**Background**

We sell electronics kits to schools, made for us under contract. Pupils build small wheeled robots on a microcontroller board and need a continuous rotation micro servo: a geared motor with its own control, whose output turns without end in either direction. It must fit the mounts, wheels and boards that schools already own.

**Goals**

- At 5 V: 0.157 N m stalled, 0.052 N m in steady running, and 100 rpm with a light wheel off the ground.
- Run from 3.0 to 5.5 V, straight from the board.
- Pulses of 1 to 2 ms every 20 ms set speed and direction; at 1.5 ms the output stands still.
- Survive a wheel held still by hand.
- Let pupils see how it works inside.
- Include a push-on arm for wire links, reaching at least 15 mm from the axis.
- Factory cost of at most 2.20 US dollars, with arm and lead.

**Constraints**

- 200,000 a year.
- Everything below the mounting face passes a 23.5 by 12.8 mm opening and is at most 18 mm deep. Above that face, at most 18 mm with the arm on.
- Two 2 mm mounting screws, 28 mm apart, one beyond each end of the opening.
- Output spline: 4.8 mm, 21 teeth, hollow for a 2 mm self-tapping screw.
- Lead with at least 200 mm free, ending in a three-way socket for 0.64 mm square pins at 2.54 mm pitch, in the order signal, supply, ground.
- At most 12 g without the lead.
- Working temperature -30 to +60 °C, in dry rooms.

The designer's answer:

**What the numbers ask of the motor**

The opening leaves a case about 12.4 mm wide. Inside 1 mm walls that takes a brushed motor 10 mm across, 8 mm over its flats and 12.5 mm long. At 5 V it turns at 26,000 rpm unloaded and stalls at 1.02 mN m and 0.8 A. With 1 mN m the output would stall at 0.154 N m, 2% short.

Four gear meshes at an estimated 90.5% each pass on 67% of the torque, and the resistance of lead and bridge takes 3%. The ratio must then be at least 0.157 / (0.00102 × 0.67 × 0.97) = 237, and at most 26,000 / 100 = 260 for the speed. I take 237.

The worst steady load is a stall. At the output wheel's 4.6 mm pitch radius, 0.157 N m is 34 N on the teeth. At 5.5 V it is a tenth more.

**Four meshes on two shafts**

The case width holds every wheel to about 10 mm, and the shafts stand 6.0 mm apart. Three meshes would need 6.2 to 1 each. An 8-tooth pinion would then have a module of 12 / (8 × 7.2) = 0.21 mm. In the last mesh 0.157 N m at a 5.2 mm pitch radius is 30 N, and 30 N / (4.15 mm × 0.21 mm × a form factor of 0.36) = 96 MPa. Moulded teeth do not bear that. The height saved could widen the face, but so small a pinion would keep under 0.2 mm of rim over its shaft, so three meshes fail.

Four meshes, 9:47, 8:34, 8:26 and 7:23, make 237. A separate shaft for each gear would spread the axes over 5.6 + 3 × 6.0 = 23.6 mm, and the chamber is 20.8 mm long. So the train climbs back and forth between two shafts: the first and third gears turn on a 1.0 mm pin, the second gear and the output on a 1.2 mm axle.

The motor stands upright at the end away from the lead. Under the output it would take the place of the axle's socket, which reaches 4.8 mm below the deck's top. Upright at the end, it leaves room for the board beneath the output.

**Teeth that grow toward the output**

Modules rise with the load: 0.2, 0.28, 0.35 and 0.4 mm. So do the wheel faces: 0.8, 1.2, 2.15 and 4.15 mm. The last two meshes use pressure angles of 25° and 27°, which give the teeth a broad foot. The moulded pinions are shifted outward and keep 0.40 to 0.49 mm of rim over their bores.

The last mesh decides the strength: 34 N / (4.15 × 0.4 mm × a form factor of about 0.36) = 57 MPa, and an estimated 64 MPa with the load at the very tip. A stall at 5.5 V makes that 64 × 1.1 = 70 MPa. Acetal yields at about 65 MPa at room temperature and 45 MPa at 60 °C, so it would fail there, and the case has no room for larger teeth.

Brass gears would carry it easily. The four gears hold about 0.6 cm³, though, so brass of the same shape adds over 4 g and breaks the 12 g limit. It also works against the cost aim. Nylon swells in damp air, and the meshes keep backlash only down to 0.04 mm inside their centres. PEEK yields at about 80 MPa at 60 °C, so the second, third and output gears are PEEK. The first gear carries less and is acetal. All run in a trace of silicone grease.

**One piece sets every centre**

A case split lengthwise would cut each shaft seat in two. I stack three pieces instead: a tray 5.3 mm high, a middle sleeve of 10.6 mm closed by a 1 mm deck, and a gear cover with a tower. The deck holds the motor's nose bush, the pin and the axle. One mould half forms all three seats, so no centre distance crosses the parting.

The pin and axle are hardened steel with knurled feet pressed into bosses under the deck. The pin's upper end sits in a lobe beside the tower. The output's 4.9 mm journal runs in a 4.98 mm bore in the tower's top. Ball bearings would not suit the price.

When a user presses on an arm, the push passes from the output gear through the second gear to a collar on the deck.

**A case to look into**

The three case pieces are ABS in a transparent blue grade, moulded in polished tools. Polycarbonate is tougher but costs more. Walls are about 1 mm with 0.5° of draft. Beside the wheels the cover's sides are scalloped to 0.86 mm, which is how 10 mm wheels fit.

The mounting tabs belong to the gear cover. Their underside is the mounting face, with holes for 2 mm screws at 28 mm. They are pocketed from below to keep the sections even.

**Control without a position sensor**

An endless output needs no stop and no potentiometer. A small microcontroller times the pulse and drives four MOSFETs as a bridge. They are rated at 4 A against the motor's 0.8 A. The controller reads the motor's back EMF and rests the motor after about a second of stall. Without that, 5 V across 6.5 ohms puts 3.85 W into a very small motor.

The firmware keeps the motor still from 1.45 to 1.55 ms. Without this dead band, a controller whose clock has drifted would let the output creep. The band covers a drift of 0.05 / 1.5 = 3.3%, and costs the slowest tenth of the speeds.

The board is 10 by 11 mm. It rests on ledges at the lower seam, with ribs 0.2 mm above it.

**Lead and plug**

The lead is a flat three-core ribbon, about 250 mm long. It drops from the board and leaves just above the floor, through a deep notch in the tray's end wall. A tongue on the sleeve reaches down the notch and leaves 1.0 mm for the 1.2 mm cores, and the squeeze keeps a light pull off the solder joints. The tongue is the weak spot: 3.6 mm wide, 0.8 mm thick and 3.7 mm long, with nothing behind it, it yields at about 40 MPa × (3.6 × 0.8² / 6) / 3.7 = 4 N across its tip. At the seam the lead's top would stand 5.3 mm up, and the case would measure √(23.0² + 5.3²) = 23.6 mm as it tilts into the 23.5 mm opening. The plug is a bought JR-type servo socket.

**Making 200,000 a year**

Three case pieces, four gears and the arm are injection moulded, which that volume pays for. The PEEK gears need moulds heated to about 180 °C. Each compound gear comes out whole, wheel and pinion together. The gears are pin-gated in a dimple, so the gate mark cannot rub. Bores are held to ±0.015 mm by recutting core pins after the first shots.

The labels are die cut. The board is etched, populated, reflowed and programmed. Motor, brass pinion, shafts, screws and plug are bought.

**Assembly and service**

1. Press the axle and pin into the deck, and the pinion onto the motor; push the motor in from below.
2. Drop on the four gears in turn, then the gear cover.
3. Fit the board with its soldered wires and lead, bend the lead down, then fit the tray with the lead in its notch. Small pips on the tray crush to take up the motor's length.
4. Drive four 1 × 20 mm screws from below. They pass through tray and sleeve and reach 5 mm into the gear cover.
5. Stick on two labels and push on the arm.

With the arm pulled off, the same four screws open it again.

**Check against the brief**

- Stall torque: 0.00102 × 237 × 0.67 = 0.162 N m. Lead and bridge add about 0.2 ohms, which leaves 0.162 × 6.5 / 6.7 = 0.157 N m, with nothing to spare: not shown, as the gears' losses are estimated. The motor's 1.02 mN m and the gears' losses are to be tested; a shortfall needs a stronger motor.
- Speed: 26,000 / 237 = 110 rpm unloaded. At 100 rpm the motor has only 0.09 mN m left for a light wheel and the gears' drag, so this is open; the gears' drag is to be tested, and too much calls for a faster motor.
- Running torque of 0.052 N m: available, but speed falls to about 74 rpm. Motor warming is to be tested.
- 3.0 to 5.5 V: to be tested. At 3 V, speed and torque fall to about 60%. A stall draws up to 5.5 / 6.7 = 0.82 A; the buyer has to say whether the schools' boards supply it.
- Pulse control and standstill at 1.5 ms: to be tested on the chip. The output can still creep if the controller's clock drifts by more than the dead band's 3.3%; to be tested over the whole range of temperature and voltage.
- Held wheel: the motor's guard is to be tested. The last gears hold a steady stall on paper: at 5.5 V and 60 °C a stall puts 70 MPa on PEEK that yields at about 80 MPa. That stall is to be tested. The rotor's momentum in a sudden grab, and the load on the pin's upper seat, about 0.75 mm of ABS, have still to be worked out; the seat may need deepening, or the PEEK reinforcing. Repeated stalls wear the gears at any temperature.
- Visible mechanism: met; the gears show through the cover, though the labels hide most of the motor from the sides.
- Arm: met, outermost hole at 17 mm against 15 mm.
- Opening: the case alone passes 23.5 by 12.8 mm, at 23.0 by 12.6 mm over the labels. The lead leaves through its end wall, so the case must go in tilted, lead end first. The lead's top is 1.7 mm up. When it is just under a 3 mm plate, the plate's upper edge meets the end wall 4.8 mm up. From the far lower edge to there, the drafted case measures √(22.95² + 4.8²) = 23.45 mm. Moulding tolerance can use up the 0.05 mm left, so the case must be shortened, or the buyer asked how thick the schools' mounts are, and the fit is to be tried with moulded cases. A 2 mm plate leaves 0.25 mm; one thicker than about 3.2 mm would catch. Depth 15.9 mm and height 15.9 mm with the arm, each under 18 mm: met.
- Mounting holes, spline and plug: met, with 2.1 mm holes 28 mm apart, 21 teeth at 4.8 mm round a 1.6 mm screw hole, and three ways at 2.54 mm in the order signal, supply, ground.
- Free lead: met, about 250 mm against 200 mm. A pull on it, as when a pupil unplugs it by the cores, may bend or break the tongue, which must be thickened inward or relieved by a clamp inside; then to be tested.
- Mass: about 10 g estimated against 12 g; met, to be weighed.
- -30 to +60 °C: to be tested, with the hot stall above.
- Cost: not costed; every part and the assembly must be priced against 2.20 US dollars. Moulded gears, plain bearings, a brushed motor and no position sensor serve it. PEEK works against it, with about 0.7 g in each servo, and its price has to be quoted.

Three more points stay open. PEEK runs on PEEK in the last two meshes, and the output journal runs in ABS without a bush; both may wear, and need a life test that decides on another gear pairing or a bush. The bore tolerance is closer than ordinary moulding holds, so lots need inspection, and some servos may run rough at the first mesh, whose tolerances must be summed and its teeth corrected before the moulds are cut.

The motor's torque and speed, the hot stall, the sudden grab, the price of PEEK and the lead's exit hold up the release; the exit must prove its fit through the opening and its hold on the lead. The dead band is firmware, and must be proved before the first lot of boards is programmed.

design.py (build123d, millimetres) builds the pieces and their assembly, and ends with product, the parts list, where each made piece names the folder of its shop programs. Its other words: bodies: what moves as one, the first standing still; joins: how the copies of a body hold; joints: a tree, each at 0 in the pose drawn; couples: gears, screws, belts and cables; cables: drawn only; order: each copy with the way it comes from, and how far; show: about six seconds of the product at work; yearly: how many are made in a year; spec: the ratings, loads, sizes and flows of such a product; drives: what moves each axis; tools: tool points with their payload; tolerances: datums, sizes and fits that matter, by piece. Part 1 of 2:

FILE: design.py
"""Continuous rotation micro servo with its cross horn. The case is long along y; the lead leaves toward +y."""

import math
from typing import NamedTuple

from build123d import *


# Case: largest at the lower seam, and drafted away from it
CASE_L, CASE_W, CASE_R = 23.0, 12.4, 0.5
WALL, DRAFT, EDGE_R = 1.0, 0.5, 0.25
BOTTOM_H, MIDDLE_H, TOP_H, TOWER_H = 5.3, 10.6, 6.8, 4.1
DECK_Z = BOTTOM_H + MIDDLE_H
SLOPE = math.tan(math.radians(DRAFT))
DECK_L, DECK_W = CASE_L - 2 * MIDDLE_H * SLOPE, CASE_W - 2 * MIDDLE_H * SLOPE
PILOT_PLAY, LEAD_IN = 0.1, 0.3

# The three shafts, along the case
OUTPUT_Y, PIN_TO_OUTPUT, MOTOR_TO_PIN = 5.3, 6.0, 5.6
PIN_Y = OUTPUT_Y - PIN_TO_OUTPUT
MOTOR_Y = PIN_Y - MOTOR_TO_PIN
PIN_D, PIN_L, PIN_SEAT, PIN_KNURL_L = 1.0, 14.0, 3.4, 2.2
AXLE_D, AXLE_L, AXLE_SEAT, AXLE_KNURL_L = 1.2, 14.0, 6.1, 3.0
KNURL_RIDGES, KNURL_RISE, KNURL_SOCKET_PLAY = 12, 0.06, 0.025
RUNNING_PLAY, SEAT_PLAY, END_PLAY = 0.05, 0.03, 0.2
# Core pins and tooth cavities are recut after the first shots, and gears are roll-tested against a master; positions are zone diameters
BORE_BAND, SEAT_POSITION, GEAR_POSITION = 0.015, 0.03, 0.03

# Case screws
SCREW_X, SCREW_Y = 4.8, 10.2
SCREW_D, SCREW_L, SCREW_PITCH, SCREW_THREAD_L, SCREW_SHANK_D = 1.0, 20.0, 0.32, 6.0, 0.8
SCREW_HEAD_D, SCREW_HEAD_H = 1.7, 0.75
SCREW_HOLE_D, SCREW_PILOT_D, SCREW_PILOT_DEPTH = 1.1, 0.85, 5.6
COLUMN_R, HEAD_NOTCH_R, HEAD_NOTCH_H = 1.7, 1.0, 0.9

# Top cover
TOP_SIDE_WALL, GEAR_ROOM_D = 1.4, 10.5
TOWER_D, TOWER_ROOM_D = 12.0, 10.2
LOBE_D, LOBE_ROOM_D = 6.0, 4.15
LOBE_BOSS_D = 2.0
CEILING_STEP, CEILING_STEP_D, CEILING_STEP_Y = 0.1, 10.2, -3.8
EJECTOR_D, EJECTOR_H, EJECTOR_PITCH, TAB_EJECTOR_D, TAB_EJECTOR_PITCH = 2.0, 0.05, 5.0, 1.4, 7.2
TAB_SPAN, TAB_W, TAB_T, TAB_R, TAB_BLEND_R = 32.7, 12.0, 2.6, 0.6, 0.5
TAB_HOLE_PITCH, TAB_HOLE_D, TAB_SLOT_W = 28.0, 2.1, 1.2  # mounting holes of the 9 g servo class, for 2 mm screws
TAB_RIM, TAB_POCKET_L, TAB_POCKET_DEPTH, TAB_BOSS_D = 1.1, 3.2, 1.2, 4.3

# Middle case
LIP_T, LIP_H, END_LIP_L, SIDE_LIP_L, SIDE_LIP_Y = 1.0, 0.8, 5.6, 1.4, 7.7
PIN_BOSS_D, PIN_BOSS_H, AXLE_BOSS_D, COLLAR_FLAT, WEB_H = 2.8, 0.2, 3.4, 0.85, 2.8
RIB_T, RIB_X, PARTITION_W, PARTITION_H = 1.0, 4.2, 5.2, 2.5
BOARD_RIB_Y = (1.0, OUTPUT_Y)

# Bottom cover
PLINTH_R, MOTOR_SEAT_L = 2.4, 2.4
PEG_W, PEG_H, LEDGE_L, REAR_LEDGE_X = 0.7, 0.9, 1.2, 2.8
PIP_D, PIP_H, PIP_R = 0.7, 0.2, 4.35

# Motor: 10 mm can with flats
MOTOR_D, MOTOR_FLATS, MOTOR_L, MOTOR_CAP_H, CAN_T = 10.0, 8.0, 12.5, 1.2, 0.4
MOTOR_KEY_W, MOTOR_KEY_H, MOTOR_TAIL_D, MOTOR_TAIL_H = 1.3, 1.2, 3.0, 0.7
MOTOR_BUSH_D, MOTOR_BUSH_H, MOTOR_SHAFT_D, PINION_PRESS = 3.6, 1.0, 1.0, 0.02
ARMATURE_D, ARMATURE_L, AIR_GAP, MAGNET_L, COMMUTATOR_D = 6.4, 5.5, 0.15, 7.5, 2.0
ROTOR_PLAY, ROTOR_END_PLAY = 0.02, 0.15
TERMINAL_X, TAG_W, TAG_T, TAG_L, BRUSH_H = 3.2, 0.9, 0.2, 1.1, 1.0
MOTOR_Z = DECK_Z - WALL
MOTOR_OHMS, MOTOR_RPM = 6.5, 26000

# Control board
BOARD_W, BOARD_L, BOARD_T, BOARD_Y, BOARD_CORNER, BOARD_PLAY = 10.0, 11.0, 0.8, 4.1, 2.3, 0.2
WIRE_HOLE_D, MOTOR_HOLE_Y, LEAD_PAD_Y, LEAD_PAD_PITCH = 0.5, -1.5, 4.15, 1.4

# Lead and wires
CORE_D, MOTOR_WIRE_D, WIRE_RISER_X = 1.2, 0.7, 3.7
LEAD_NOTCH_W, LEAD_NOTCH_H, LEAD_SILL = 3 * CORE_D + 0.2, CORE_D - 0.2, 0.6  # the notch squeezes the lead, which relieves its solder joints; it is low, so that the case can be tilted into its opening
COIL_X, COIL_Y, COIL_R, COIL_PITCH, COIL_TURNS = 18.0, 43.0, 16.0, 1.7, 2.25

# Plug: JR-type servo socket for 0.64 mm square pins at 2.54 mm
PLUG_L, PLUG_W, PLUG_T, PLUG_PITCH = 14.5, 7.9, 2.6, 2.54
PLUG_GRIP_L, PLUG_NOSE_W, PLUG_NOSE_R, PLUG_CELL, PLUG_PIN_HOLE = 5.0, 7.6, 0.4, 1.8, 0.9
PLUG_LATCH_FROM, PLUG_LATCH_L, PLUG_WINDOW_L, PLUG_BARB_L, PLUG_BARB_H = 5.9, 2.9, 4.9, 0.8, 0.35
CONTACT_FROM, CONTACT_L, CONTACT_T, CONTACT_PLAY = 1.5, 12.2, 0.2, 0.05

# Labels
LABEL_L, LABEL_H, LABEL_T, LABEL_R = 20.6, 10.4, 0.1, 0.2


class Teeth(NamedTuple):
    """A ring of involute teeth; the shifts leave the backlash. The flanks begin at form_d, and below it the gaps are hollowed clear of the mate's tips."""

    count: int
    module: float
    pressure_angle: float
    shift: float
    tip_d: float
    form_d: float
    root_d: float


# Gear train, 237 to 1. Each mesh has backlash down to 0.04 inside its centres, and unbroken contact up to 0.1 (motor) to 0.13 (output) outside them.
MOTOR_PINION, FIRST_WHEEL = Teeth(9, 0.2, 20, 0.32, 2.3, 1.71, 1.34), Teeth(47, 0.2, 20, -0.51, 9.71, 8.84, 8.7)
FIRST_PINION, SECOND_WHEEL = Teeth(8, 0.28, 20, 1.13, 3.2, 2.17, 1.84), Teeth(34, 0.28, 20, -0.83, 10.0, 9.03, 8.64)
SECOND_PINION, THIRD_WHEEL = Teeth(8, 0.35, 25, 0.5, 3.75, 2.59, 2.2), Teeth(26, 0.35, 25, -0.48, 9.64, 8.45, 8.09)
THIRD_PINION, OUTPUT_WHEEL = Teeth(7, 0.4, 27, 0.36, 3.78, 2.52, 2.03), Teeth(23, 0.4, 27, -0.46, 9.81, 8.4, 8.06)
MESHES = [(MOTOR_PINION, FIRST_WHEEL), (FIRST_PINION, SECOND_WHEEL), (SECOND_PINION, THIRD_WHEEL), (THIRD_PINION, OUTPUT_WHEEL)]
RATIOS = [wheel.count / pinion.count for pinion, wheel in MESHES]
MOTOR_PINION_L, FIRST_FACE, SECOND_FACE, THIRD_FACE, OUTPUT_FACE = 2.0, 0.8, 1.2, 2.15, 4.15
WHEEL_GAP = END_PLAY + 0.15  # from each wheel up to the next
BORE_CHAMFER, PINION_CHAMFER = 0.2, 0.15
GEAR_GATE, OUTPUT_GATE, GATE_POCKET_D, GATE_POCKET_DEPTH = (3.0, 0), (0, 3.25), 1.4, 0.3
FIRST_Z = DECK_Z + PIN_BOSS_H
SECOND_Z = FIRST_Z + FIRST_FACE + WHEEL_GAP
THIRD_Z = SECOND_Z + SECOND_FACE + WHEEL_GAP
OUTPUT_Z = THIRD_Z + THIRD_FACE + WHEEL_GAP
STACK_TOP_Z = OUTPUT_Z + OUTPUT_FACE
PIN_Z, AXLE_Z = FIRST_Z - PIN_SEAT, SECOND_Z - AXLE_SEAT
TOWER_Z = DECK_Z + TOP_H + TOWER_H
LOBE_BOSS_Z = STACK_TOP_Z + END_PLAY

# Output shaft: 21-tooth 4.8 mm micro servo spline
SPLINE_D, SPLINE_TEETH, SPLINE_L, SPLINE_TIP_R = 4.8, 21, 3.1, 0.6
SPLINE_GROOVE_DEPTH, SPLINE_GROOVE_W, SPLINE_PRESS = 0.22, 0.5, 0.05
JOURNAL_D, JOURNAL_PLAY, THRUST_D = 4.9, 0.08, 6.4
HORN_PILOT_D, HORN_PILOT_DEPTH, AXLE_BORE_DEPTH = 1.6, 3.6, 4.2
OUTPUT_HUB_D, OUTPUT_RIM_D, OUTPUT_RECESS_DEPTH = 3.4, 5.6, 2.1
SPLINE_TIP_Z = TOWER_Z + 0.1 + SPLINE_L

# Cross horn
HORN_HUB_D, HORN_ARM_T, HORN_TIP_D, HORN_EDGE_R = 7.0, 1.4, 4.0, 0.15
HORN_SOCKET_DEPTH, HORN_WEB, HORN_RECESS_D, HORN_RECESS_DEPTH, HORN_SCREW_HOLE_D = 2.3, 0.8, 4.7, 1.0, 2.5
HORN_HOLE_D, HORN_HOLE_PITCH, LONG_FIRST_HOLE, SHORT_FIRST_HOLE = 1.0, 2.0, 5.0, 4.6
LONG_HOLES, SHORT_HOLES = {1: 7, -1: 6}, 2
HORN_REACH = LONG_FIRST_HOLE + (LONG_HOLES[1] - 1) * HORN_HOLE_PITCH
HORN_H = HORN_SOCKET_DEPTH + HORN_WEB + HORN_RECESS_DEPTH
HORN_Z = SPLINE_TIP_Z - HORN_SOCKET_DEPTH

STALL_NM, OUTPUT_RPM, SUPPLY_VOLTS = 0.157, 100, 5
RUNNING_NM = round(STALL_NM / 3, 3)

ON_BASE = (Align.CENTER, Align.CENTER, Align.MIN)
HANGING = (Align.CENTER, Align.CENTER, Align.MAX)
SIDES = (-1, 1)
SCREWS = [(a * SCREW_X, b * SCREW_Y) for b in SIDES for a in SIDES]
BOARD_FRONT, BOARD_REAR = BOARD_Y - BOARD_L / 2, BOARD_Y + BOARD_L / 2
MOTOR_BACK = MOTOR_Y + MOTOR_FLATS / 2


def level(z):
    return Plane.XY.offset(z)


def edges_at(builder, z):
    """The edges that lie flat at that height."""
    return builder.edges().filter_by(Plane.XY).filter_by_position(Axis.Z, z - 0.001, z + 0.001)


def polar(radius, radians):
    return radius * math.cos(radians), radius * math.sin(radians)


def patch(x0, x1, y0, y1):
    """A rectangle between two x and two y."""
    with BuildSketch() as rectangle:
        with Locations(((x0 + x1) / 2, (y0 + y1) / 2)):
            Rectangle(abs(x1 - x0), abs(y1 - y0))
    return rectangle.sketch


def bore_tool(diameter, depth):
    """What a bore takes away, from its mouth at z = 0 upward, with its lead-in."""
    r = diameter / 2
    with BuildPart() as tool:
        with BuildSketch(Plane.XZ):
            Polygon((0, 0), (r + BORE_CHAMFER, 0), (r, BORE_CHAMFER), (r, depth), (0, depth), align=None)
        revolve(axis=Axis.Z)
    return tool.part


def gate_pocket(at):
    """A dimple under a wheel, which keeps the gate's mark clear of what passes below it."""
    with BuildPart() as pocket:
        with Locations(at):
            Cone(GATE_POCKET_D / 2, GATE_POCKET_D / 2 - GATE_POCKET_DEPTH, GATE_POCKET_DEPTH, align=ON_BASE)
    return pocket.part


def tooth_outline(teeth, toward, gap=False):
    """The outline of a gear, with a tooth (or a gap) pointing `toward` degrees."""
    pressure = math.radians(teeth.pressure_angle)
    base, tip, root = teeth.module * teeth.count / 2 * math.cos(pressure), teeth.tip_d / 2, teeth.root_d / 2
    pitch = 2 * math.pi / teeth.count

    def half_tooth(radius):
        angle = math.acos(min(base / radius, 1))
        return (math.pi / 2 + 2 * teeth.shift * math.tan(pressure)) / teeth.count + math.tan(pressure) - pressure - math.tan(angle) + angle

    foot = teeth.form_d / 2
    radii = [foot + (tip - foot) * (k / 4) ** 1.5 for k in range(5)]
    with BuildSketch() as outline:
        with BuildLine():
            for k in range(teeth.count):
                middle = math.radians(toward) + (k + 0.5 * gap) * pitch
                rising, falling = ([polar(r, middle + side * half_tooth(r)) for r in radii] for side in SIDES)
                Spline(*rising)
                ThreePointArc(rising[-1], polar(tip, middle), falling[-1])
                Spline(*falling)
                ThreePointArc(falling[0], polar(root, middle + pitch / 2), polar(foot, middle + pitch - half_tooth(foot)))
        make_face()
    return outline.sketch


def spline_grooves(diameter):
    """The V grooves round a spline of that diameter."""
    depth, half = SPLINE_GROOVE_DEPTH, SPLINE_GROOVE_W / 2
    with BuildSketch() as grooves:
        with PolarLocations(diameter / 2, SPLINE_TEETH):
            Polygon((-depth, 0), (depth / 4, -1.25 * half), (depth / 4, 1.25 * half), align=None)
    return grooves.sketch


def motor_outline(inset=0.0):
    with BuildSketch() as outline:
        Circle(MOTOR_D / 2 - inset)
        Rectangle(2 * MOTOR_D, MOTOR_FLATS - 2 * inset, mode=Mode.INTERSECT)
    return outline.sketch


def column_outline():
    """The four screw columns, reaching into the walls and hollowed where the motor's can passes."""
    with BuildSketch() as columns:
        with Locations(*SCREWS):
            Circle(COLUMN_R)
        Rectangle(CASE_W - WALL, CASE_L - WALL, mode=Mode.INTERSECT)
        with Locations((0, MOTOR_Y)):
            Circle(MOTOR_D / 2 + PILOT_PLAY, mode=Mode.SUBTRACT)
    return columns.sketch


def make_bottom_cover():
    """A shallow tray. It carries the motor and the board, and shuts the lead in its notch."""
    inner_x, inner_y = CASE_W / 2 - WALL, CASE_L / 2 - WALL
    seat_z, seat_y = MOTOR_Z - MOTOR_L - PIP_H, MOTOR_BACK - MOTOR_SEAT_L / 4
    front_peg_y, rear_peg_y = BOARD_FRONT - BOARD_PLAY, BOARD_REAR + BOARD_PLAY
    with BuildPart() as cover:
        with BuildSketch(level(BOTTOM_H)):
            RectangleRounded(CASE_W, CASE_L, CASE_R)
        extrude(amount=-BOTTOM_H, taper=DRAFT)
        fillet(cover.edges().group_by(Axis.Z)[0], EDGE_R)
        with BuildSketch(level(BOTTOM_H)):
            Rectangle(2 * inner_x, 2 * inner_y)
        extrude(amount=WALL - BOTTOM_H, taper=DRAFT, mode=Mode.SUBTRACT)
        fillet(edges_at(cover, WALL), EDGE_R)

        # Screw columns; two plinths and a middle rib are the motor's seats
        extrude(level(WALL) * column_outline(), BOTTOM_H - WALL, taper=DRAFT)
        with BuildSketch(level(WALL)):
            with Locations(*SCREWS[:2]):
                Circle(PLINTH_R)
            Rectangle(CASE_W - WALL, CASE_L - WALL, mode=Mode.INTERSECT)
            with Locations((0, seat_y)):
                Rectangle(MOTOR_SEAT_L, RIB_T)
        extrude(amount=seat_z - WALL)

        # A pip on each seat is crushed by as much as the motor is too long for its room
        pip_x, pip_y = polar(PIP_R, math.atan2(-SCREW_Y - MOTOR_Y, SCREW_X))
        with Locations((0, seat_y, seat_z), *[(side * pip_x, MOTOR_Y + pip_y, seat_z) for side in SIDES]):
            Cone(PIP_D / 2, PIP_D / 2 - PIP_H, PIP_H, align=ON_BASE)

        # Ledges for the board, each with a peg that stops the board and pilots the middle case
        with BuildSketch(level(WALL)):
            for side in SIDES:
                add(patch(side * RIB_X, side * (inner_x + WALL / 2), MOTOR_BACK, front_peg_y + LEDGE_L))
                add(patch(side * REAR_LEDGE_X - RIB_T / 2, side * REAR_LEDGE_X + RIB_T / 2, rear_peg_y - LEDGE_L, inner_y + WALL / 2))
        extrude(amount=BOTTOM_H - WALL, taper=DRAFT)
        with BuildSketch(level(BOTTOM_H)):
            for side in SIDES:
                add(patch(side * (inner_x - PILOT_PLAY - PEG_W), side * (inner_x - PILOT_PLAY), MOTOR_BACK + PILOT_PLAY, front_peg_y))
                add(patch(side * REAR_LEDGE_X - PEG_W / 2, side * REAR_LEDGE_X + PEG_W / 2, rear_peg_y, inner_y - PILOT_PLAY))
        extrude(amount=PEG_H)
        chamfer(cover.edges().group_by(Axis.Z)[-1], LEAD_IN, LEAD_IN / 2)

        # Corner notches for the screw heads, the screws' holes and the lead's notch
        with BuildSketch():
            for x, y in SCREWS:
                with Locations((x + math.copysign(HEAD_NOTCH_R, x), y + math.copysign(HEAD_NOTCH_R, y))):
                    RectangleRounded(4 * HEAD_NOTCH_R, 4 * HEAD_NOTCH_R, HEAD_NOTCH_R)
        extrude(amount=HEAD_NOTCH_H, mode=Mode.SUBTRACT)
        with Locations(*SCREWS):
            Cone(SCREW_HOLE_D / 2, SCREW_HOLE_D / 2 + BOTTOM_H * SLOPE, BOTTOM_H, align=ON_BASE, mode=Mode.SUBTRACT)
        with Locations((0, CASE_L / 2, BOTTOM_H)):
            Box(LEAD_NOTCH_W, 6 * WALL, BOTTOM_H - LEAD_SILL, align=HANGING, mode=Mode.SUBTRACT)
    return cover.part


def make_middle_case():
    """A sleeve closed by the gear deck, which sets the motor, the gear pin and the output axle to each other."""
    inner_x, room_h = CASE_W / 2 - WALL, MIDDLE_H - WALL
    with BuildPart() as case:
        with BuildSketch():
            RectangleRounded(CASE_W, CASE_L, CASE_R)
        extrude(amount=MIDDLE_H, taper=DRAFT)
        with BuildSketch():
            Rectangle(2 * inner_x, CASE_L - 2 * WALL)
        extrude(amount=room_h, taper=DRAFT, mode=Mode.SUBTRACT)
        fillet(edges_at(case, room_h), EDGE_R)
        extrude(level(room_h) * column_outline(), room_h, dir=(0, 0, -1), taper=DRAFT)

        # Ribs that the bottom cover's pegs stand against, and ribs that hold the board down
        peg_face = MOTOR_BACK + room_h * SLOPE
        with BuildSketch(level(room_h)):
            for side in SIDES:
                add(patch(side * RIB_X, side * (inner_x + WALL / 2), peg_face - RIB_T, peg_face))
        extrude(amount=-room_h, taper=DRAFT)
        with BuildSketch(level(room_h)):
            for side in SIDES:
                for y in BOARD_RIB_Y:
                    add(patch(side * RIB_X, side * (inner_x + WALL / 2), y - RIB_T / 2, y + RIB_T / 2))
        extrude(amount=BOARD_T + BOARD_PLAY - room_h, taper=DRAFT)

        # The partition behind the motor's flat
        with BuildSketch(level(room_h)):
            with Locations((0, MOTOR_BACK + PILOT_PLAY + RIB_T / 2)):
                Rectangle(PARTITION_W, RIB_T)
        extrude(amount=-PARTITION_H, taper=DRAFT)

        # Bosses for the gear pin and the output axle; webs brace them against each other and the walls
        for y, d, foot_z in ((PIN_Y, PIN_BOSS_D, PIN_Z), (OUTPUT_Y, AXLE_BOSS_D, AXLE_Z)):
            height = MOTOR_Z - foot_z + WALL
            with Locations((0, y, room_h)):
                Cone(d / 2 - height * SLOPE, d / 2, height, align=HANGING)
        with BuildSketch(level(room_h)):
            add(patch(-RIB_T / 2, RIB_T / 2, PIN_Y, (CASE_L - WALL) / 2))
            with Locations((0, OUTPUT_Y)):
                Rectangle(CASE_W - WALL, RIB_T)
        extrude(amount=-WEB_H, taper=DRAFT)

        # A tongue that reaches down the bottom cover's notch and squeezes the lead
        with BuildSketch():
            with Locations((0, (CASE_L - WALL) / 2)):
                Rectangle(LEAD_NOTCH_W - 2 * PILOT_PLAY, WALL - 2 * PILOT_PLAY)
        extrude(amount=LEAD_SILL + LEAD_NOTCH_H - BOTTOM_H, taper=DRAFT)

        # Lips that pilot the top cover
        with BuildSketch(level(MIDDLE_H)):
            with GridLocations(0, DECK_L - 2 * (WALL + PILOT_PLAY) - LIP_T, 1, 2):
                Rectangle(END_LIP_L, LIP_T)
            with GridLocations(DECK_W - 2 * (TOP_SIDE_WALL + PILOT_PLAY) - LIP_T, 2 * SIDE_LIP_Y, 2, 2):
                Rectangle(LIP_T, SIDE_LIP_L)
        extrude(amount=LIP_H)
        chamfer(case.edges().group_by(Axis.Z)[-1], LEAD_IN, LEAD_IN / 2)

        # A collar backs the axle up to the second gear, and takes the push on the horn. It is open toward the first wheel, where no tooth force acts
        with BuildSketch(level(MIDDLE_H)):
            with Locations((0, OUTPUT_Y)):
                Circle(AXLE_BOSS_D / 2)
                Rectangle(AXLE_D + KNURL_SOCKET_PLAY, AXLE_BOSS_D, align=(Align.CENTER, Align.MAX), mode=Mode.SUBTRACT)
            with Locations((0, OUTPUT_Y - COLLAR_FLAT)):
                Rectangle(AXLE_BOSS_D, AXLE_BOSS_D, align=(Align.CENTER, Align.MAX), mode=Mode.SUBTRACT)
        extrude(amount=SECOND_Z - DECK_Z)
        with Locations((0, PIN_Y, MIDDLE_H)):
            Cylinder(PIN_BOSS_D / 2, PIN_BOSS_H, align=ON_BASE)

        # Sockets of pin and axle, the seat of the motor's bush, screw holes
        for y, d, mouth_z, depth in ((PIN_Y, PIN_D, FIRST_Z, PIN_SEAT), (OUTPUT_Y, AXLE_D, SECOND_Z, AXLE_SEAT)):
            with Locations(Plane((0, y, mouth_z - BOTTOM_H), z_dir=(0, 0, -1))):
                add(bore_tool(d + KNURL_SOCKET_PLAY, depth), mode=Mode.SUBTRACT)
        with Locations((0, MOTOR_Y, room_h)):
            add(bore_tool(MOTOR_BUSH_D + SEAT_PLAY, WALL), mode=Mode.SUBTRACT)
        waist, mouth = SCREW_HOLE_D / 2, SCREW_HOLE_D / 2 + MIDDLE_H / 2 * SLOPE
        with Locations((0, 0, MIDDLE_H / 2)), Locations(*SCREWS):
            Cone(waist, mouth, MIDDLE_H / 2, align=ON_BASE, mode=Mode.SUBTRACT)
            Cone(mouth, waist, MIDDLE_H / 2, align=HANGING, mode=Mode.SUBTRACT)
    return case.part


def make_top_cover():
    """The gear chamber, with the tower that bears the output, the lobe over the gear pin and both mounting tabs."""
    room_h, tower_top = TOP_H - WALL - CEILING_STEP, TOP_H + TOWER_H
    pocket_y, blend_y = TAB_SPAN / 2 - TAB_RIM - TAB_POCKET_L / 2, DECK_L / 2 - TOP_H * SLOPE + TAB_BLEND_R
    with BuildPart() as cover:
        with BuildSketch():
            RectangleRounded(DECK_W, DECK_L, CASE_R)
        extrude(amount=TOP_H, taper=DRAFT)
        fillet(cover.edges().group_by(Axis.Z)[-1], EDGE_R)

        # Tower and lobe
        with BuildPart() as tower:
            for y, d in ((OUTPUT_Y, TOWER_D), (PIN_Y, LOBE_D)):
                with Locations((0, y, room_h)):
                    Cone(d / 2, d / 2 - (tower_top - room_h) * SLOPE, tower_top - room_h, align=ON_BASE, rotation=(0, 0, 90 if d == LOBE_D else -90))
            fillet(tower.edges().group_by(Axis.Z)[-1], EDGE_R)

        # Tabs, pocketed from below round a boss at each hole
        with BuildPart() as tabs:
            with BuildSketch():
                RectangleRounded(TAB_W, TAB_SPAN, TAB_R)
            extrude(amount=TAB_T, taper=DRAFT)
            fillet(tabs.edges().group_by(Axis.Z)[-1], EDGE_R)
        with BuildSketch(Plane.YZ):  # the blends from the tabs into the end walls
            with Locations((0, TAB_T)):
                Rectangle(2 * blend_y, TAB_BLEND_R, align=(Align.CENTER, Align.MIN))
            with Locations((0, TAB_T + TAB_BLEND_R)), GridLocations(2 * blend_y, 0, 2, 1):
                Circle(TAB_BLEND_R, mode=Mode.SUBTRACT)
        extrude(amount=TAB_W / 2 - CASE_R, both=True)
        with BuildSketch():
            with GridLocations(0, 2 * pocket_y, 1, 2):
                RectangleRounded(TAB_W - 2 * TAB_RIM, TAB_POCKET_L, EDGE_R)
            with GridLocations(0, TAB_HOLE_PITCH, 1, 2):
                Circle(TAB_BOSS_D / 2, mode=Mode.SUBTRACT)
                Rectangle(TAB_BOSS_D - TAB_RIM, 2 * TAB_BOSS_D, mode=Mode.SUBTRACT)
        extrude(amount=TAB_POCKET_DEPTH, taper=DRAFT, mode=Mode.SUBTRACT)
        with Locations((0, 0, TAB_POCKET_DEPTH)), GridLocations(TAB_EJECTOR_PITCH, 2 * pocket_y, 2, 2):
            Cylinder(TAB_EJECTOR_D / 2, EJECTOR_H, align=HANGING)
        with BuildSketch():
            with GridLocations(0, TAB_HOLE_PITCH, 1, 2):
                Circle(TAB_HOLE_D / 2)
            with GridLocations(0, TAB_HOLE_PITCH + TAB_BOSS_D, 1, 2):
                Rectangle(TAB_SLOT_W, TAB_BOSS_D)
        extrude(amount=TAB_T, mode=Mode.SUBTRACT)

        # Gear chamber: walls and screw columns are scalloped beside the wheels, and the ceiling steps up over them
        with BuildSketch():
            Rectangle(DECK_W - 2 * TOP_SIDE_WALL, DECK_L - 2 * WALL)
        extrude(amount=room_h, taper=DRAFT, mode=Mode.SUBTRACT)
        fillet(edges_at(cover, room_h), EDGE_R)
        extrude(level(room_h) * column_outline(), room_h, dir=(0, 0, -1), taper=DRAFT)
        with Locations((0, PIN_Y), (0, OUTPUT_Y)):
            Cone(GEAR_ROOM_D / 2, GEAR_ROOM_D / 2 - room_h * SLOPE, room_h, align=ON_BASE, rotation=(0, 0, 90), mode=Mode.SUBTRACT)
        with BuildSketch(level(room_h)):
            with Locations((0, PIN_Y)):
                Circle(CEILING_STEP_D / 2)
            with Locations((0, CEILING_STEP_Y)):
                Rectangle(CASE_W, CASE_L, align=(Align.CENTER, Align.MAX), mode=Mode.SUBTRACT)
        extrude(amount=CEILING_STEP, mode=Mode.SUBTRACT)
        for y, d in ((OUTPUT_Y, TOWER_ROOM_D), (PIN_Y, LOBE_ROOM_D)):
            with Locations((0, y, room_h)):
                Cone(d / 2, d / 2 - (TOWER_H + CEILING_STEP) * SLOPE, TOWER_H + CEILING_STEP, align=ON_BASE, rotation=(0, 0, 90 if d == LOBE_ROOM_D else -90), mode=Mode.SUBTRACT)
        with Locations((0, MOTOR_Y - EJECTOR_D / 4, room_h)), GridLocations(EJECTOR_PITCH, 0, 2, 1):
            Cylinder(EJECTOR_D / 2, EJECTOR_H, align=HANGING)

        # Pilot holes in the screw columns
        with Locations(*SCREWS):
            Cone(SCREW_PILOT_D / 2, SCREW_PILOT_D / 2 - SCREW_PILOT_DEPTH * SLOPE, SCREW_PILOT_DEPTH, align=ON_BASE, mode=Mode.SUBTRACT)
            Cone(SCREW_HOLE_D / 2, SCREW_PILOT_D / 4, 2 * LEAD_IN, align=ON_BASE, mode=Mode.SUBTRACT)

        # Bearing bore of the output; bore of the gear pin, through a boss that the third gear runs against
        with Locations((0, OUTPUT_Y, tower_top - WALL)):
            add(bore_tool(JOURNAL_D + JOURNAL_PLAY, WALL), mode=Mode.SUBTRACT)
        with Locations((0, PIN_Y, LOBE_BOSS_Z - DECK_Z)):
            Cylinder(LOBE_BOSS_D / 2, WALL, align=ON_BASE)
            add(bore_tool(PIN_D + SEAT_PLAY, TOWER_Z - LOBE_BOSS_Z), mode=Mode.SUBTRACT)
    return cover.part


def compound_gear(wheel, wheel_toward, face, pinion, pinion_toward, length, shaft_d):
    """A wheel with its pinion on top, free on a shaft."""
    with BuildPart() as gear:
        extrude(tooth_outline(wheel, wheel_toward, gap=True), face)
        extrude(level(face) * tooth_outline(pinion, pinion_toward), length - face)
        add(bore_tool(shaft_d + RUNNING_PLAY, length), mode=Mode.SUBTRACT)
        add(gate_pocket(GEAR_GATE), mode=Mode.SUBTRACT)
    return gear.part


def make_first_gear():
    return compound_gear(FIRST_WHEEL, -90, FIRST_FACE, FIRST_PINION, 90, THIRD_Z - FIRST_Z, PIN_D)


def make_second_gear():
    return compound_gear(SECOND_WHEEL, -90, SECOND_FACE, SECOND_PINION, -90, OUTPUT_Z - SECOND_Z, AXLE_D)


def make_third_gear():
    return compound_gear(THIRD_WHEEL, 90, THIRD_FACE, THIRD_PINION, 90, STACK_TOP_Z - THIRD_Z, PIN_D)


def make_output_gear():
    """Wheel, thrust collar, journal and spline in one moulding. It has no stop lug, and turns freely on the axle."""
    height = SPLINE_TIP_Z - OUTPUT_Z
    with BuildPart() as gear:
        Cylinder(SPLINE_D / 2, height, align=ON_BASE)
        fillet(gear.edges().sort_by(Axis.Z)[-1], SPLINE_TIP_R)
        extrude(level(height - SPLINE_L) * spline_grooves(SPLINE_D), SPLINE_L, mode=Mode.SUBTRACT)
        Cylinder(JOURNAL_D / 2, height - SPLINE_L, align=ON_BASE)
        Cylinder(THRUST_D / 2, TOWER_Z - WALL - END_PLAY - OUTPUT_Z, align=ON_BASE)
        extrude(tooth_outline(OUTPUT_WHEEL, -90, gap=True), OUTPUT_FACE)
        with BuildSketch():  # cored out between hub and rim
            Circle(OUTPUT_RIM_D / 2)
            Circle(OUTPUT_HUB_D / 2, mode=Mode.SUBTRACT)
        extrude(amount=OUTPUT_RECESS_DEPTH, mode=Mode.SUBTRACT)
        fillet(edges_at(gear, OUTPUT_RECESS_DEPTH), EDGE_R)
        add(gate_pocket(OUTPUT_GATE), mode=Mode.SUBTRACT)
        add(bore_tool(AXLE_D + RUNNING_PLAY, AXLE_BORE_DEPTH), mode=Mode.SUBTRACT)
        with Locations((0, 0, height)):
            CounterSinkHole(HORN_PILOT_D / 2, HORN_PILOT_D / 2 + BORE_CHAMFER, HORN_PILOT_DEPTH, 90)
    return gear.part


def make_motor_pinion():
    """A bought brass pinion with shifted teeth, pressed on the motor's shaft."""
    tip, c = MOTOR_PINION.tip_d / 2, PINION_CHAMFER
    with BuildPart() as pinion:
        extrude(tooth_outline(MOTOR_PINION, 0), MOTOR_PINION_L)
        with BuildSketch(Plane.XZ):
            Polygon((tip + c, MOTOR_PINION_L - 2 * c), (tip + c, MOTOR_PINION_L), (tip - c, MOTOR_PINION_L), align=None)
        revolve(axis=Axis.Z, mode=Mode.SUBTRACT)
        Cylinder((MOTOR_SHAFT_D - PINION_PRESS) / 2, MOTOR_PINION_L, align=ON_BASE, mode=Mode.SUBTRACT)
    return pinion.part


def make_cross_horn():
    """Two tapered arms of unequal length and two short ones, on a hub that is pushed onto the spline."""
    hub_r, tip_r = HORN_HUB_D / 2, HORN_TIP_D / 2
    long_holes = {side: [side * (LONG_FIRST_HOLE + k * HORN_HOLE_PITCH) for k in range(count)] for side, count in LONG_HOLES.items()}
    short_holes = [side * (SHORT_FIRST_HOLE + k * HORN_HOLE_PITCH) for side in SIDES for k in range(SHORT_HOLES)]
    with BuildPart() as horn:
        with BuildSketch(level(HORN_H - HORN_ARM_T)):
            for side, holes in long_holes.items():
                lean = math.acos((hub_r - tip_r) / abs(holes[-1]))
                (root_x, root_y), (tip_x, tip_y) = polar(hub_r, lean), polar(tip_r, lean)
                with BuildLine():
                    Polyline((holes[-1] + side * tip_x, tip_y), (side * root_x, root_y), (side * root_x, -root_y), (holes[-1] + side * tip_x, -tip_y))
                    ThreePointArc((holes[-1] + side * tip_x, -tip_y), (holes[-1] + side * tip_r, 0), (holes[-1] + side * tip_x, tip_y))
                make_face()
            Circle(hub_r)
            SlotCenterToCenter(2 * short_holes[-1], HORN_TIP_D, rotation=90)
        extrude(amount=HORN_ARM_T)
        fillet(horn.edges().group_by(Axis.Z)[-1], HORN_EDGE_R)
        Cylinder(hub_r - HORN_EDGE_R / 3, HORN_H - HORN_ARM_T, align=ON_BASE)
        with BuildSketch():
            Circle((SPLINE_D - SPLINE_PRESS) / 2)
            add(spline_grooves(SPLINE_D - SPLINE_PRESS), mode=Mode.SUBTRACT)
        extrude(amount=HORN_SOCKET_DEPTH, mode=Mode.SUBTRACT)
        Cone(SPLINE_D / 2 + BORE_CHAMFER / 2, SPLINE_D / 2 - 2 * BORE_CHAMFER, 2.5 * BORE_CHAMFER, align=ON_BASE, mode=Mode.SUBTRACT)
        with Locations((0, 0, HORN_H)):
            CounterBoreHole(HORN_SCREW_HOLE_D / 2, HORN_RECESS_D / 2, HORN_RECESS_DEPTH)
            with Locations(*[(x, 0) for holes in long_holes.values() for x in holes], *[(0, y) for y in short_holes]):
                Hole(HORN_HOLE_D / 2, HORN_ARM_T)
    return horn.part


def make_label():
    """Self-adhesive metallised film."""
    with BuildPart() as label:
        with BuildSketch():
            RectangleRounded(LABEL_L, LABEL_H, LABEL_R)
        extrude(amount=LABEL_T)
    return label.part


BOARD_EDGE = [(BOARD_W / 2, -BOARD_L / 2), (BOARD_W / 2, BOARD_L / 2 - BOARD_CORNER), (BOARD_W / 2 - BOARD_CORNER, BOARD_L / 2)]
BOARD_OUTLINE = BOARD_EDGE + [(-x, y) for x, y in reversed(BOARD_EDGE)]
MOTOR_HOLES = [(side * TERMINAL_X, MOTOR_HOLE_Y) for side in SIDES]
LEAD_PADS = [(k * LEAD_PAD_PITCH, LEAD_PAD_Y) for k in (1, 0, -1)]  # signal, supply, ground


def make_control_board():
    """The bare board; its rear corners clear the screw columns."""
    with BuildPart() as board:
        with BuildSketch():
            Polygon(*BOARD_OUTLINE, align=None)
            with Locations(*MOTOR_HOLES):
                Circle(WIRE_HOLE_D / 2, mode=Mode.SUBTRACT)
        extrude(amount=BOARD_T)
    return board.part


def make_motor_can():
    """The can with its two magnets. The origin is the middle of the motor's front face."""
    can_l = MOTOR_L - MOTOR_CAP_H
    with BuildPart() as can:
        extrude(motor_outline(), -can_l)
        fillet(can.edges().group_by(Axis.Z)[-1], CAN_T)
        extrude(level(-CAN_T) * motor_outline(CAN_T), -can_l, mode=Mode.SUBTRACT)
        with BuildSketch(level(-(can_l - MAGNET_L) / 2)):
            Circle(MOTOR_D / 2 - CAN_T / 2)
            Rectangle(MOTOR_D, ARMATURE_D - 2 * CAN_T, mode=Mode.INTERSECT)
            Circle(ARMATURE_D / 2 + AIR_GAP, mode=Mode.SUBTRACT)
        extrude(amount=-MAGNET_L)
        Cylinder(MOTOR_BUSH_D / 2, CAN_T, align=HANGING, mode=Mode.SUBTRACT)
        with Locations((0, 0, -can_l)):
            Box(2 * MOTOR_D, MOTOR_KEY_W, MOTOR_KEY_H, align=ON_BASE, mode=Mode.SUBTRACT)
    return can.part


def make_motor_bush():
    with BuildPart() as bush:
        with Locations((0, 0, -CAN_T)):
            Cylinder(MOTOR_BUSH_D / 2, MOTOR_BUSH_H + CAN_T, align=ON_BASE)
        chamfer(bush.edges().sort_by(Axis.Z)[-1], BORE_CHAMFER)
        Hole((MOTOR_SHAFT_D + ROTOR_PLAY) / 2)
    return bush.part


def make_motor_end_cap():
    """It holds the brushes and the rear bearing, and is keyed into the can."""
    with BuildPart() as cap:
        extrude(level(-MOTOR_L) * motor_outline(), MOTOR_CAP_H)
        with BuildSketch(level(MOTOR_CAP_H - MOTOR_L)):
            Circle(MOTOR_D / 2)
            Rectangle(MOTOR_D, MOTOR_KEY_W, mode=Mode.INTERSECT)
            Circle(TERMINAL_X + TAG_W, mode=Mode.SUBTRACT)
        extrude(amount=MOTOR_KEY_H)
        with Locations((0, 0, -MOTOR_L)):
            Cylinder(MOTOR_TAIL_D / 2, MOTOR_TAIL_H, align=HANGING)
            Cylinder((MOTOR_SHAFT_D + ROTOR_PLAY) / 2, MOTOR_CAP_H, align=ON_BASE, mode=Mode.SUBTRACT)
            with GridLocations(2 * TERMINAL_X, 0, 2, 1):
                Box(TAG_W, TAG_T, MOTOR_CAP_H, align=ON_BASE, mode=Mode.SUBTRACT)
    return cap.part


def make_motor_terminal():
    """A solder tag that passes through the end cap, with the brush that lies on the commutator."""
    lean = math.degrees(math.asin((COMMUTATOR_D + TAG_T) / 2 / TERMINAL_X))
    with BuildPart() as terminal:
        with Locations((TERMINAL_X, 0, -MOTOR_L - TAG_L)):
            Box(TAG_W, TAG_T, TAG_L + MOTOR_CAP_H + BRUSH_H, align=ON_BASE)
        fillet(terminal.edges().filter_by(Axis.Y).group_by(Axis.Z)[0], TAG_W / 3)
        with Locations(Location((TERMINAL_X, 0, MOTOR_CAP_H + BRUSH_H - MOTOR_L), (0, 0, -lean))):
            Box(TERMINAL_X + TAG_T, TAG_T, BRUSH_H / 2, align=(Align.MAX, Align.CENTER, Align.MAX))
    return terminal.part


def make_motor_rotor():
    """Shaft, three-pole armature with its windings, and commutator"""
    middle = -(MOTOR_L - MOTOR_CAP_H) / 2
    with BuildPart() as rotor:
        with Locations((0, 0, ROTOR_END_PLAY - MOTOR_L)):
            Cylinder(MOTOR_SHAFT_D / 2, MOTOR_L - ROTOR_END_PLAY + FIRST_Z + MOTOR_PINION_L - MOTOR_Z, align=ON_BASE)
        chamfer(rotor.edges().sort_by(Axis.Z)[-1], PINION_CHAMFER)
        with BuildSketch(level(middle)):
            Circle(ARMATURE_D / 2)
            with PolarLocations(ARMATURE_D / 2, 3, 60):
                Rectangle(ARMATURE_D / 2, TAG_W, mode=Mode.SUBTRACT)
        extrude(amount=ARMATURE_L / 2, both=True)
        with Locations((0, 0, middle)), PolarLocations(ARMATURE_D / 4, 3):
            Box(ARMATURE_D / 4, ARMATURE_D / 2.5, MAGNET_L)
        with Locations((0, 0, MOTOR_CAP_H - MOTOR_L + ROTOR_END_PLAY)):
            Cylinder(COMMUTATOR_D / 2, MOTOR_L - MOTOR_CAP_H - CAN_T - 2 * ROTOR_END_PLAY, align=ON_BASE)
    return rotor.part


def knurled_pin(diameter, length, knurl_l):
    """A hardened pin; the straight knurl at its foot bites into its plastic socket."""
    with BuildPart() as pin:
        Cylinder(diameter / 2, length, align=ON_BASE)
        chamfer(pin.edges().filter_by(GeomType.CIRCLE), diameter / 10)
        with BuildSketch(level(BORE_CHAMFER)):
            with PolarLocations(diameter / 2, KNURL_RIDGES):
                Polygon((KNURL_RISE, 0), (-KNURL_RISE / 2, 2 * KNURL_RISE), (-KNURL_RISE / 2, -2 * KNURL_RISE), align=None)
        extrude(amount=knurl_l - BORE_CHAMFER)
    return pin.part


def make_output_axle():
    return knurled_pin(AXLE_D, AXLE_L, AXLE_KNURL_L)


def make_gear_pin():
    return knurled_pin(PIN_D, PIN_L, PIN_KNURL_L)


def make_case_screw():
    """A long self-tapping screw with a cross recess; its thread is rolled on the tip only."""
    r, shank = SCREW_D / 2, SCREW_SHANK_D / 2
    with BuildPart() as screw:
        Cylinder(SCREW_HEAD_D / 2, SCREW_HEAD_H, align=ON_BASE)
        fillet(screw.edges().sort_by(Axis.Z)[-1], SCREW_HEAD_H / 2)
        with BuildSketch(Plane.XZ):
            Polygon((0, 0), (0, -SCREW_L), (r / 2, -SCREW_L), (r, r - SCREW_L), (r, SCREW_THREAD_L - SCREW_L), (shank, SCREW_THREAD_L - SCREW_L + SCREW_PITCH), (shank, 0), align=None)
        revolve(axis=Axis.Z)
        for plane in (Plane.XZ, Plane.YZ):
            with BuildSketch(plane):
                Polygon((-r, SCREW_HEAD_H), (-r / 3, SCREW_HEAD_H / 4), (r / 3, SCREW_HEAD_H / 4), (r, SCREW_HEAD_H), align=None)
            extrude(amount=r / 4, both=True, mode=Mode.SUBTRACT)
    return screw.part


def make_plug_housing():
    """Three cells, each with a latch in its roof. The wires enter at y = 0."""
    rear = (Align.CENTER, Align.MIN, Align.CENTER)
    with BuildPart() as plug:
        Box(PLUG_NOSE_W, PLUG_L, PLUG_T, align=rear)
        chamfer(plug.edges().filter_by(Axis.Y).group_by(Axis.Z)[0], LEAD_IN)
        with BuildSketch():
            RectangleRounded(PLUG_NOSE_W, PLUG_L, PLUG_NOSE_R, align=(Align.CENTER, Align.MIN))
        extrude(amount=PLUG_T, both=True, mode=Mode.INTERSECT)
        Box(PLUG_W, PLUG_GRIP_L, PLUG_T, align=rear)
        with GridLocations(PLUG_PITCH, 0, 3, 1):
            Box(PLUG_CELL, CONTACT_FROM + CONTACT_L, PLUG_CELL, align=rear, mode=Mode.SUBTRACT)
            Box(PLUG_PIN_HOLE, PLUG_L, PLUG_PIN_HOLE, align=rear, mode=Mode.SUBTRACT)
        with BuildSketch(level(PLUG_T / 2)):
            with Locations((0, PLUG_LATCH_FROM)), GridLocations(PLUG_PITCH, 0, 3, 1):
                Rectangle(PLUG_CELL, PLUG_WINDOW_L, align=(Align.CENTER, Align.MIN))
                Rectangle(PLUG_CELL - 2 * CONTACT_T, PLUG_LATCH_L, align=(Align.CENTER, Align.MIN), mode=Mode.SUBTRACT)
        extrude(amount=-PLUG_T / 2, mode=Mode.SUBTRACT)
        with Locations((0, PLUG_LATCH_FROM + PLUG_LATCH_L, PLUG_CELL / 2)), GridLocations(PLUG_PITCH, 0, 3, 1):
            Box(PLUG_CELL - 2 * CONTACT_T, PLUG_BARB_L, PLUG_BARB_H, align=(Align.CENTER, Align.MAX, Align.MAX))
    return plug.part


def make_plug_contact():
    """A folded box for the pin, and an open channel that is crimped on the core."""
    rear, side = (Align.CENTER, Align.MIN, Align.CENTER), PLUG_CELL - CONTACT_PLAY
    channel_l = PLUG_LATCH_FROM + PLUG_LATCH_L - CONTACT_FROM + CONTACT_PLAY
    with BuildPart() as contact:
        Box(side, CONTACT_L, side, align=rear)
        Box(side - 2 * CONTACT_T, CONTACT_L, side - 2 * CONTACT_T, align=rear, mode=Mode.SUBTRACT)
        with Locations((0, 0, side / 2)):
            Box(side, channel_l, side / 2, align=rear, mode=Mode.SUBTRACT)
        with Locations((0, channel_l / 2, 0)):
            Box(side, CORE_D, side / 2, align=rear)
    return contact.part


# The lead runs straight out, turns on edge and lies in a flat coil, with the plug in the middle of it
PLUG_AT = (COIL_X + PLUG_L / 4, COIL_Y, PLUG_T / 2)
PLUG_PLACE = Location(PLUG_AT, (0, 0, 90))


def lead_core(k):
    """The way of one core from its pad to its contact: k is 1 for orange, 0 for red and -1 for brown."""
    side, lying, pad_y, pad_z, notch_z = k * CORE_D, 1.5 * CORE_D, BOARD_Y + LEAD_PAD_Y, BOTTOM_H - CORE_D / 2, LEAD_SILL + LEAD_NOTCH_H / 2
    way = [([k * LEAD_PAD_PITCH, pad_y, pad_z], [0, 1, 0]), ([side, pad_y + CORE_D, pad_z - CORE_D], [0, 0, -1]), ([side, pad_y + CORE_D, notch_z + CORE_D], [0, 0, -1]),
           ([side, pad_y + 2 * CORE_D, notch_z], [0, 1, 0]), ([side, CASE_L / 2 + WALL, notch_z], [0, 1, 0]),
           ([side + 0.4, 18, 1.3], [0.08, 1, 0.03]), ([side + 1.2, 31, 1.7], [0.07, 1, 0.03])]
    for quarter in range(int(4 * COIL_TURNS) + 1):
        turn, radius = math.pi - quarter * math.pi / 2, COIL_R - COIL_PITCH * quarter / 4
        out, up = polar(side, math.radians(min(45 + 45 * quarter, 90)))
        x, y = polar(radius - out, turn)
        way.append(([COIL_X + x, COIL_Y + y, lying + up], [math.sin(turn), -math.cos(turn), 0]))
    bend = (COIL_R - COIL_PITCH * COIL_TURNS - k * PLUG_PITCH) / 2
    way.append(([PLUG_AT[0] + bend, COIL_Y + k * PLUG_PITCH + bend, lying + side], [0, -1, 0]))
    way += [([PLUG_AT[0] - depth, COIL_Y + k * PLUG_PITCH, PLUG_AT[2]], [-1, 0, 0]) for depth in (0, PLUG_GRIP_L + 0.2)]
    return [["frame", *point] for point in way]


def motor_wire(side):
    """Along the base, out round the motor's end cap, up between motor and board, and over into its hole."""
    x, out, low = side * TERMINAL_X, side * WIRE_RISER_X, WALL + MOTOR_WIRE_D / 2 + 0.15
    riser_y, hole_y, top = BOARD_FRONT - BOARD_PLAY - MOTOR_WIRE_D / 2, BOARD_Y + MOTOR_HOLE_Y, BOTTOM_H + BOARD_T
    bend, swing_y = (hole_y - riser_y) / 2, riser_y + MOTOR_WIRE_D / 2
    way = [([x, MOTOR_Y + TAG_T / 2, low], [0, 1, 0]), ([(x + out) / 2, swing_y - bend, low], [side * 0.2, 1, 0]), ([out, swing_y, low + bend], [0, 0, 1]), ([out, riser_y, top + 0.8], [0, 0, 1]),
           ([(x + out) / 2, riser_y + bend, top + 0.8 + bend], [-side * 0.1, 1, 0]), ([x, hole_y, top + 0.8], [0, 0, -1]), ([x, hole_y, top], [0, 0, -1])]
    return [["frame", *point] for point in way]


def label_place(side):
    """On the drafted flank of the middle case."""
    return Location(Plane((side * (CASE_W + DECK_W) / 4, 0, BOTTOM_H + MIDDLE_H / 2), x_dir=(0, side, 0), z_dir=(side, 0, SLOPE)))

if __name__ == "__main__":
    motor = Location((0, MOTOR_Y, MOTOR_Z))
    screw, label, terminal, contact = make_case_screw(), make_label(), make_motor_terminal(), make_plug_contact()
    assembly = Compound(children=[
        Location((0, 0, BOTTOM_H)) * make_middle_case(),  # Middle case-1
        Location((0, 0, DECK_Z)) * make_top_cover(),  # Top cover-1
        Location((0, 0, 0)) * make_bottom_cover(),  # Bottom cover-1
        *[Location((x, y, HEAD_NOTCH_H), (180, 0, 0)) * screw for x, y in SCREWS],  # Case screw
        *[label_place(side) * label for side in SIDES],  # Label
        motor * make_motor_can(),  # Motor can-1
        motor * make_motor_bush(),  # Motor bush-1
        motor * make_motor_end_cap(),  # Motor end cap-1
        *[motor * Rotation(0, 0, turn) * terminal for turn in (0, 180)],  # Motor terminal
        motor * make_motor_rotor(),  # Motor rotor-1
        Location((0, MOTOR_Y, FIRST_Z), (0, 0, 90)) * make_motor_pinion(),  # Motor pinion-1
        Location((0, PIN_Y, PIN_Z)) * make_gear_pin(),  # Gear pin-1
        Location((0, PIN_Y, FIRST_Z)) * make_first_gear(),  # First gear-1
        Location((0, OUTPUT_Y, SECOND_Z)) * make_second_gear(),  # Second gear-1
        Location((0, PIN_Y, THIRD_Z)) * make_third_gear(),  # Third gear-1
        Location((0, OUTPUT_Y, OUTPUT_Z)) * make_output_gear(),  # Output gear-1
        Location((0, OUTPUT_Y, HORN_Z)) * make_cross_horn(),  # Cross horn-1
        Location((0, OUTPUT_Y, AXLE_Z)) * make_output_axle(),  # Output axle-1
        Location((0, BOARD_Y, BOTTOM_H)) * make_control_board(),  # Control board-1
        PLUG_PLACE * make_plug_housing(),  # Plug housing-1
        *[PLUG_PLACE * Location((k * PLUG_PITCH, CONTACT_FROM, 0)) * contact for k in (-1, 0, 1)],  # Plug contact
    ])

# The case is a transparent ABS grade, tinted blue and moulded in polished tools
BLUE, WHITE, BEIGE = "#0048d8 clear plastic", "white plastic", "#c2ac88 plastic"
MOTOR = f"brushed DC motor 10 x 8 x 12.5, 5 V, {MOTOR_RPM} rpm, 1.02 mNm and 0.8 A stalled, 1 mm shaft"
PINION = (f"brass spur pinion, module {MOTOR_PINION.module}, {MOTOR_PINION.count} teeth, profile shift +{MOTOR_PINION.shift}, tip {MOTOR_PINION.tip_d}, root {MOTOR_PINION.root_d}, "
          f"{MOTOR_PINION_L:g} long, bore {MOTOR_SHAFT_D - PINION_PRESS:g} to press on a {MOTOR_SHAFT_D:g} mm shaft")
PLUG = "servo lead connector, JR type 3-way plug at 2.54 mm, for signal and DC power supply 5 V 3 A"
UP, DOWN = [0, 0, 1], [0, 0, -1]
IN_DECK, IN_ROOF = MIDDLE_H - WALL / 2, TOP_H + TOWER_H - WALL / 2


def copies(name, count):
    return [f"{name}-{k + 1}" for k in range(count)]


def close_bore(y, z, position):
    """A moulded bore whose core pin is tuned to the first shots."""
    return {"at": [0, round(y, 2), round(z, 2)], "size": [-BORE_BAND, BORE_BAND], "position": position}


product = {
    "name": "Continuous rotation micro servo",
    "yearly": 200000,
    "pieces": {
        "Top cover": {"folder": "top_cover", "material": "ABS", "finish": BLUE},
        "Middle case": {"folder": "middle_case", "material": "ABS", "finish": BLUE},
        "Bottom cover": {"folder": "bottom_cover", "material": "ABS", "finish": BLUE},
        "First gear": {"folder": "first_gear", "material": "acetal (POM)", "finish": WHITE},
        "Second gear": {"folder": "second_gear", "material": "PEEK", "finish": BEIGE},
        "Third gear": {"folder": "third_gear", "material": "PEEK", "finish": BEIGE},
        "Output gear": {"folder": "output_gear", "material": "PEEK", "finish": BEIGE},
        "Cross horn": {"folder": "cross_horn", "material": "PA6", "finish": WHITE},
        "Label": {"folder": "label", "material": "PET", "finish": "#b0b2ae plastic"},
        "Control board": {"folder": "control_board", "material": "FR4", "finish": "green plastic"},
        "Case screw": {"bought": "pan head self-tapping screw PA1.0 x 20, cross recess, nickel plated", "material": "steel", "finish": "nickel", "grams": 0.1,
                       "threads": [{"male": True, "d": SCREW_D, "pitch": -SCREW_PITCH, "from": [0, 0, SCREW_THREAD_L - SCREW_L], "to": [0, 0, -SCREW_L]}]},
        "Gear pin": {"bought": f"hardened steel axle pin {PIN_D} x {PIN_L:g}, ground to h6, one end straight knurled", "material": "steel", "finish": "steel"},
        "Output axle": {"bought": f"hardened steel axle pin {AXLE_D} x {AXLE_L:g}, ground to h6, one end straight knurled", "material": "steel", "finish": "steel"},
        # Magnets count with the can and windings with the rotor, each under its chief material
        "Motor can": {"bought": MOTOR, "material": "steel", "finish": "zinc steel", "grams": 2.1},
        "Motor bush": {"bought": MOTOR, "material": "bronze", "finish": "brass", "grams": 0.1},
        "Motor end cap": {"bought": MOTOR, "material": "PA6", "finish": "black plastic", "grams": 0.15},
        "Motor terminal": {"bought": MOTOR, "material": "brass", "finish": "tin"},
        "Motor rotor": {"bought": MOTOR, "material": "steel", "finish": "copper", "grams": 1.15},
        "Motor pinion": {"bought": PINION, "material": "brass", "finish": "brass"},
        "Plug housing": {"bought": PLUG, "material": "PA6", "finish": "black plastic", "grams": 0.2},
        "Plug contact": {"bought": PLUG, "material": "phosphor bronze", "finish": "tin", "grams": 0.08},
    },
    "bodies": {
        "frame": ["Middle case-1"],
        "output": ["Output gear-1", "Cross horn-1"],
        "third gear": ["Third gear-1"],
        "second gear": ["Second gear-1"],
        "first gear": ["First gear-1"],
        "rotor": ["Motor rotor-1", "Motor pinion-1"],
    },
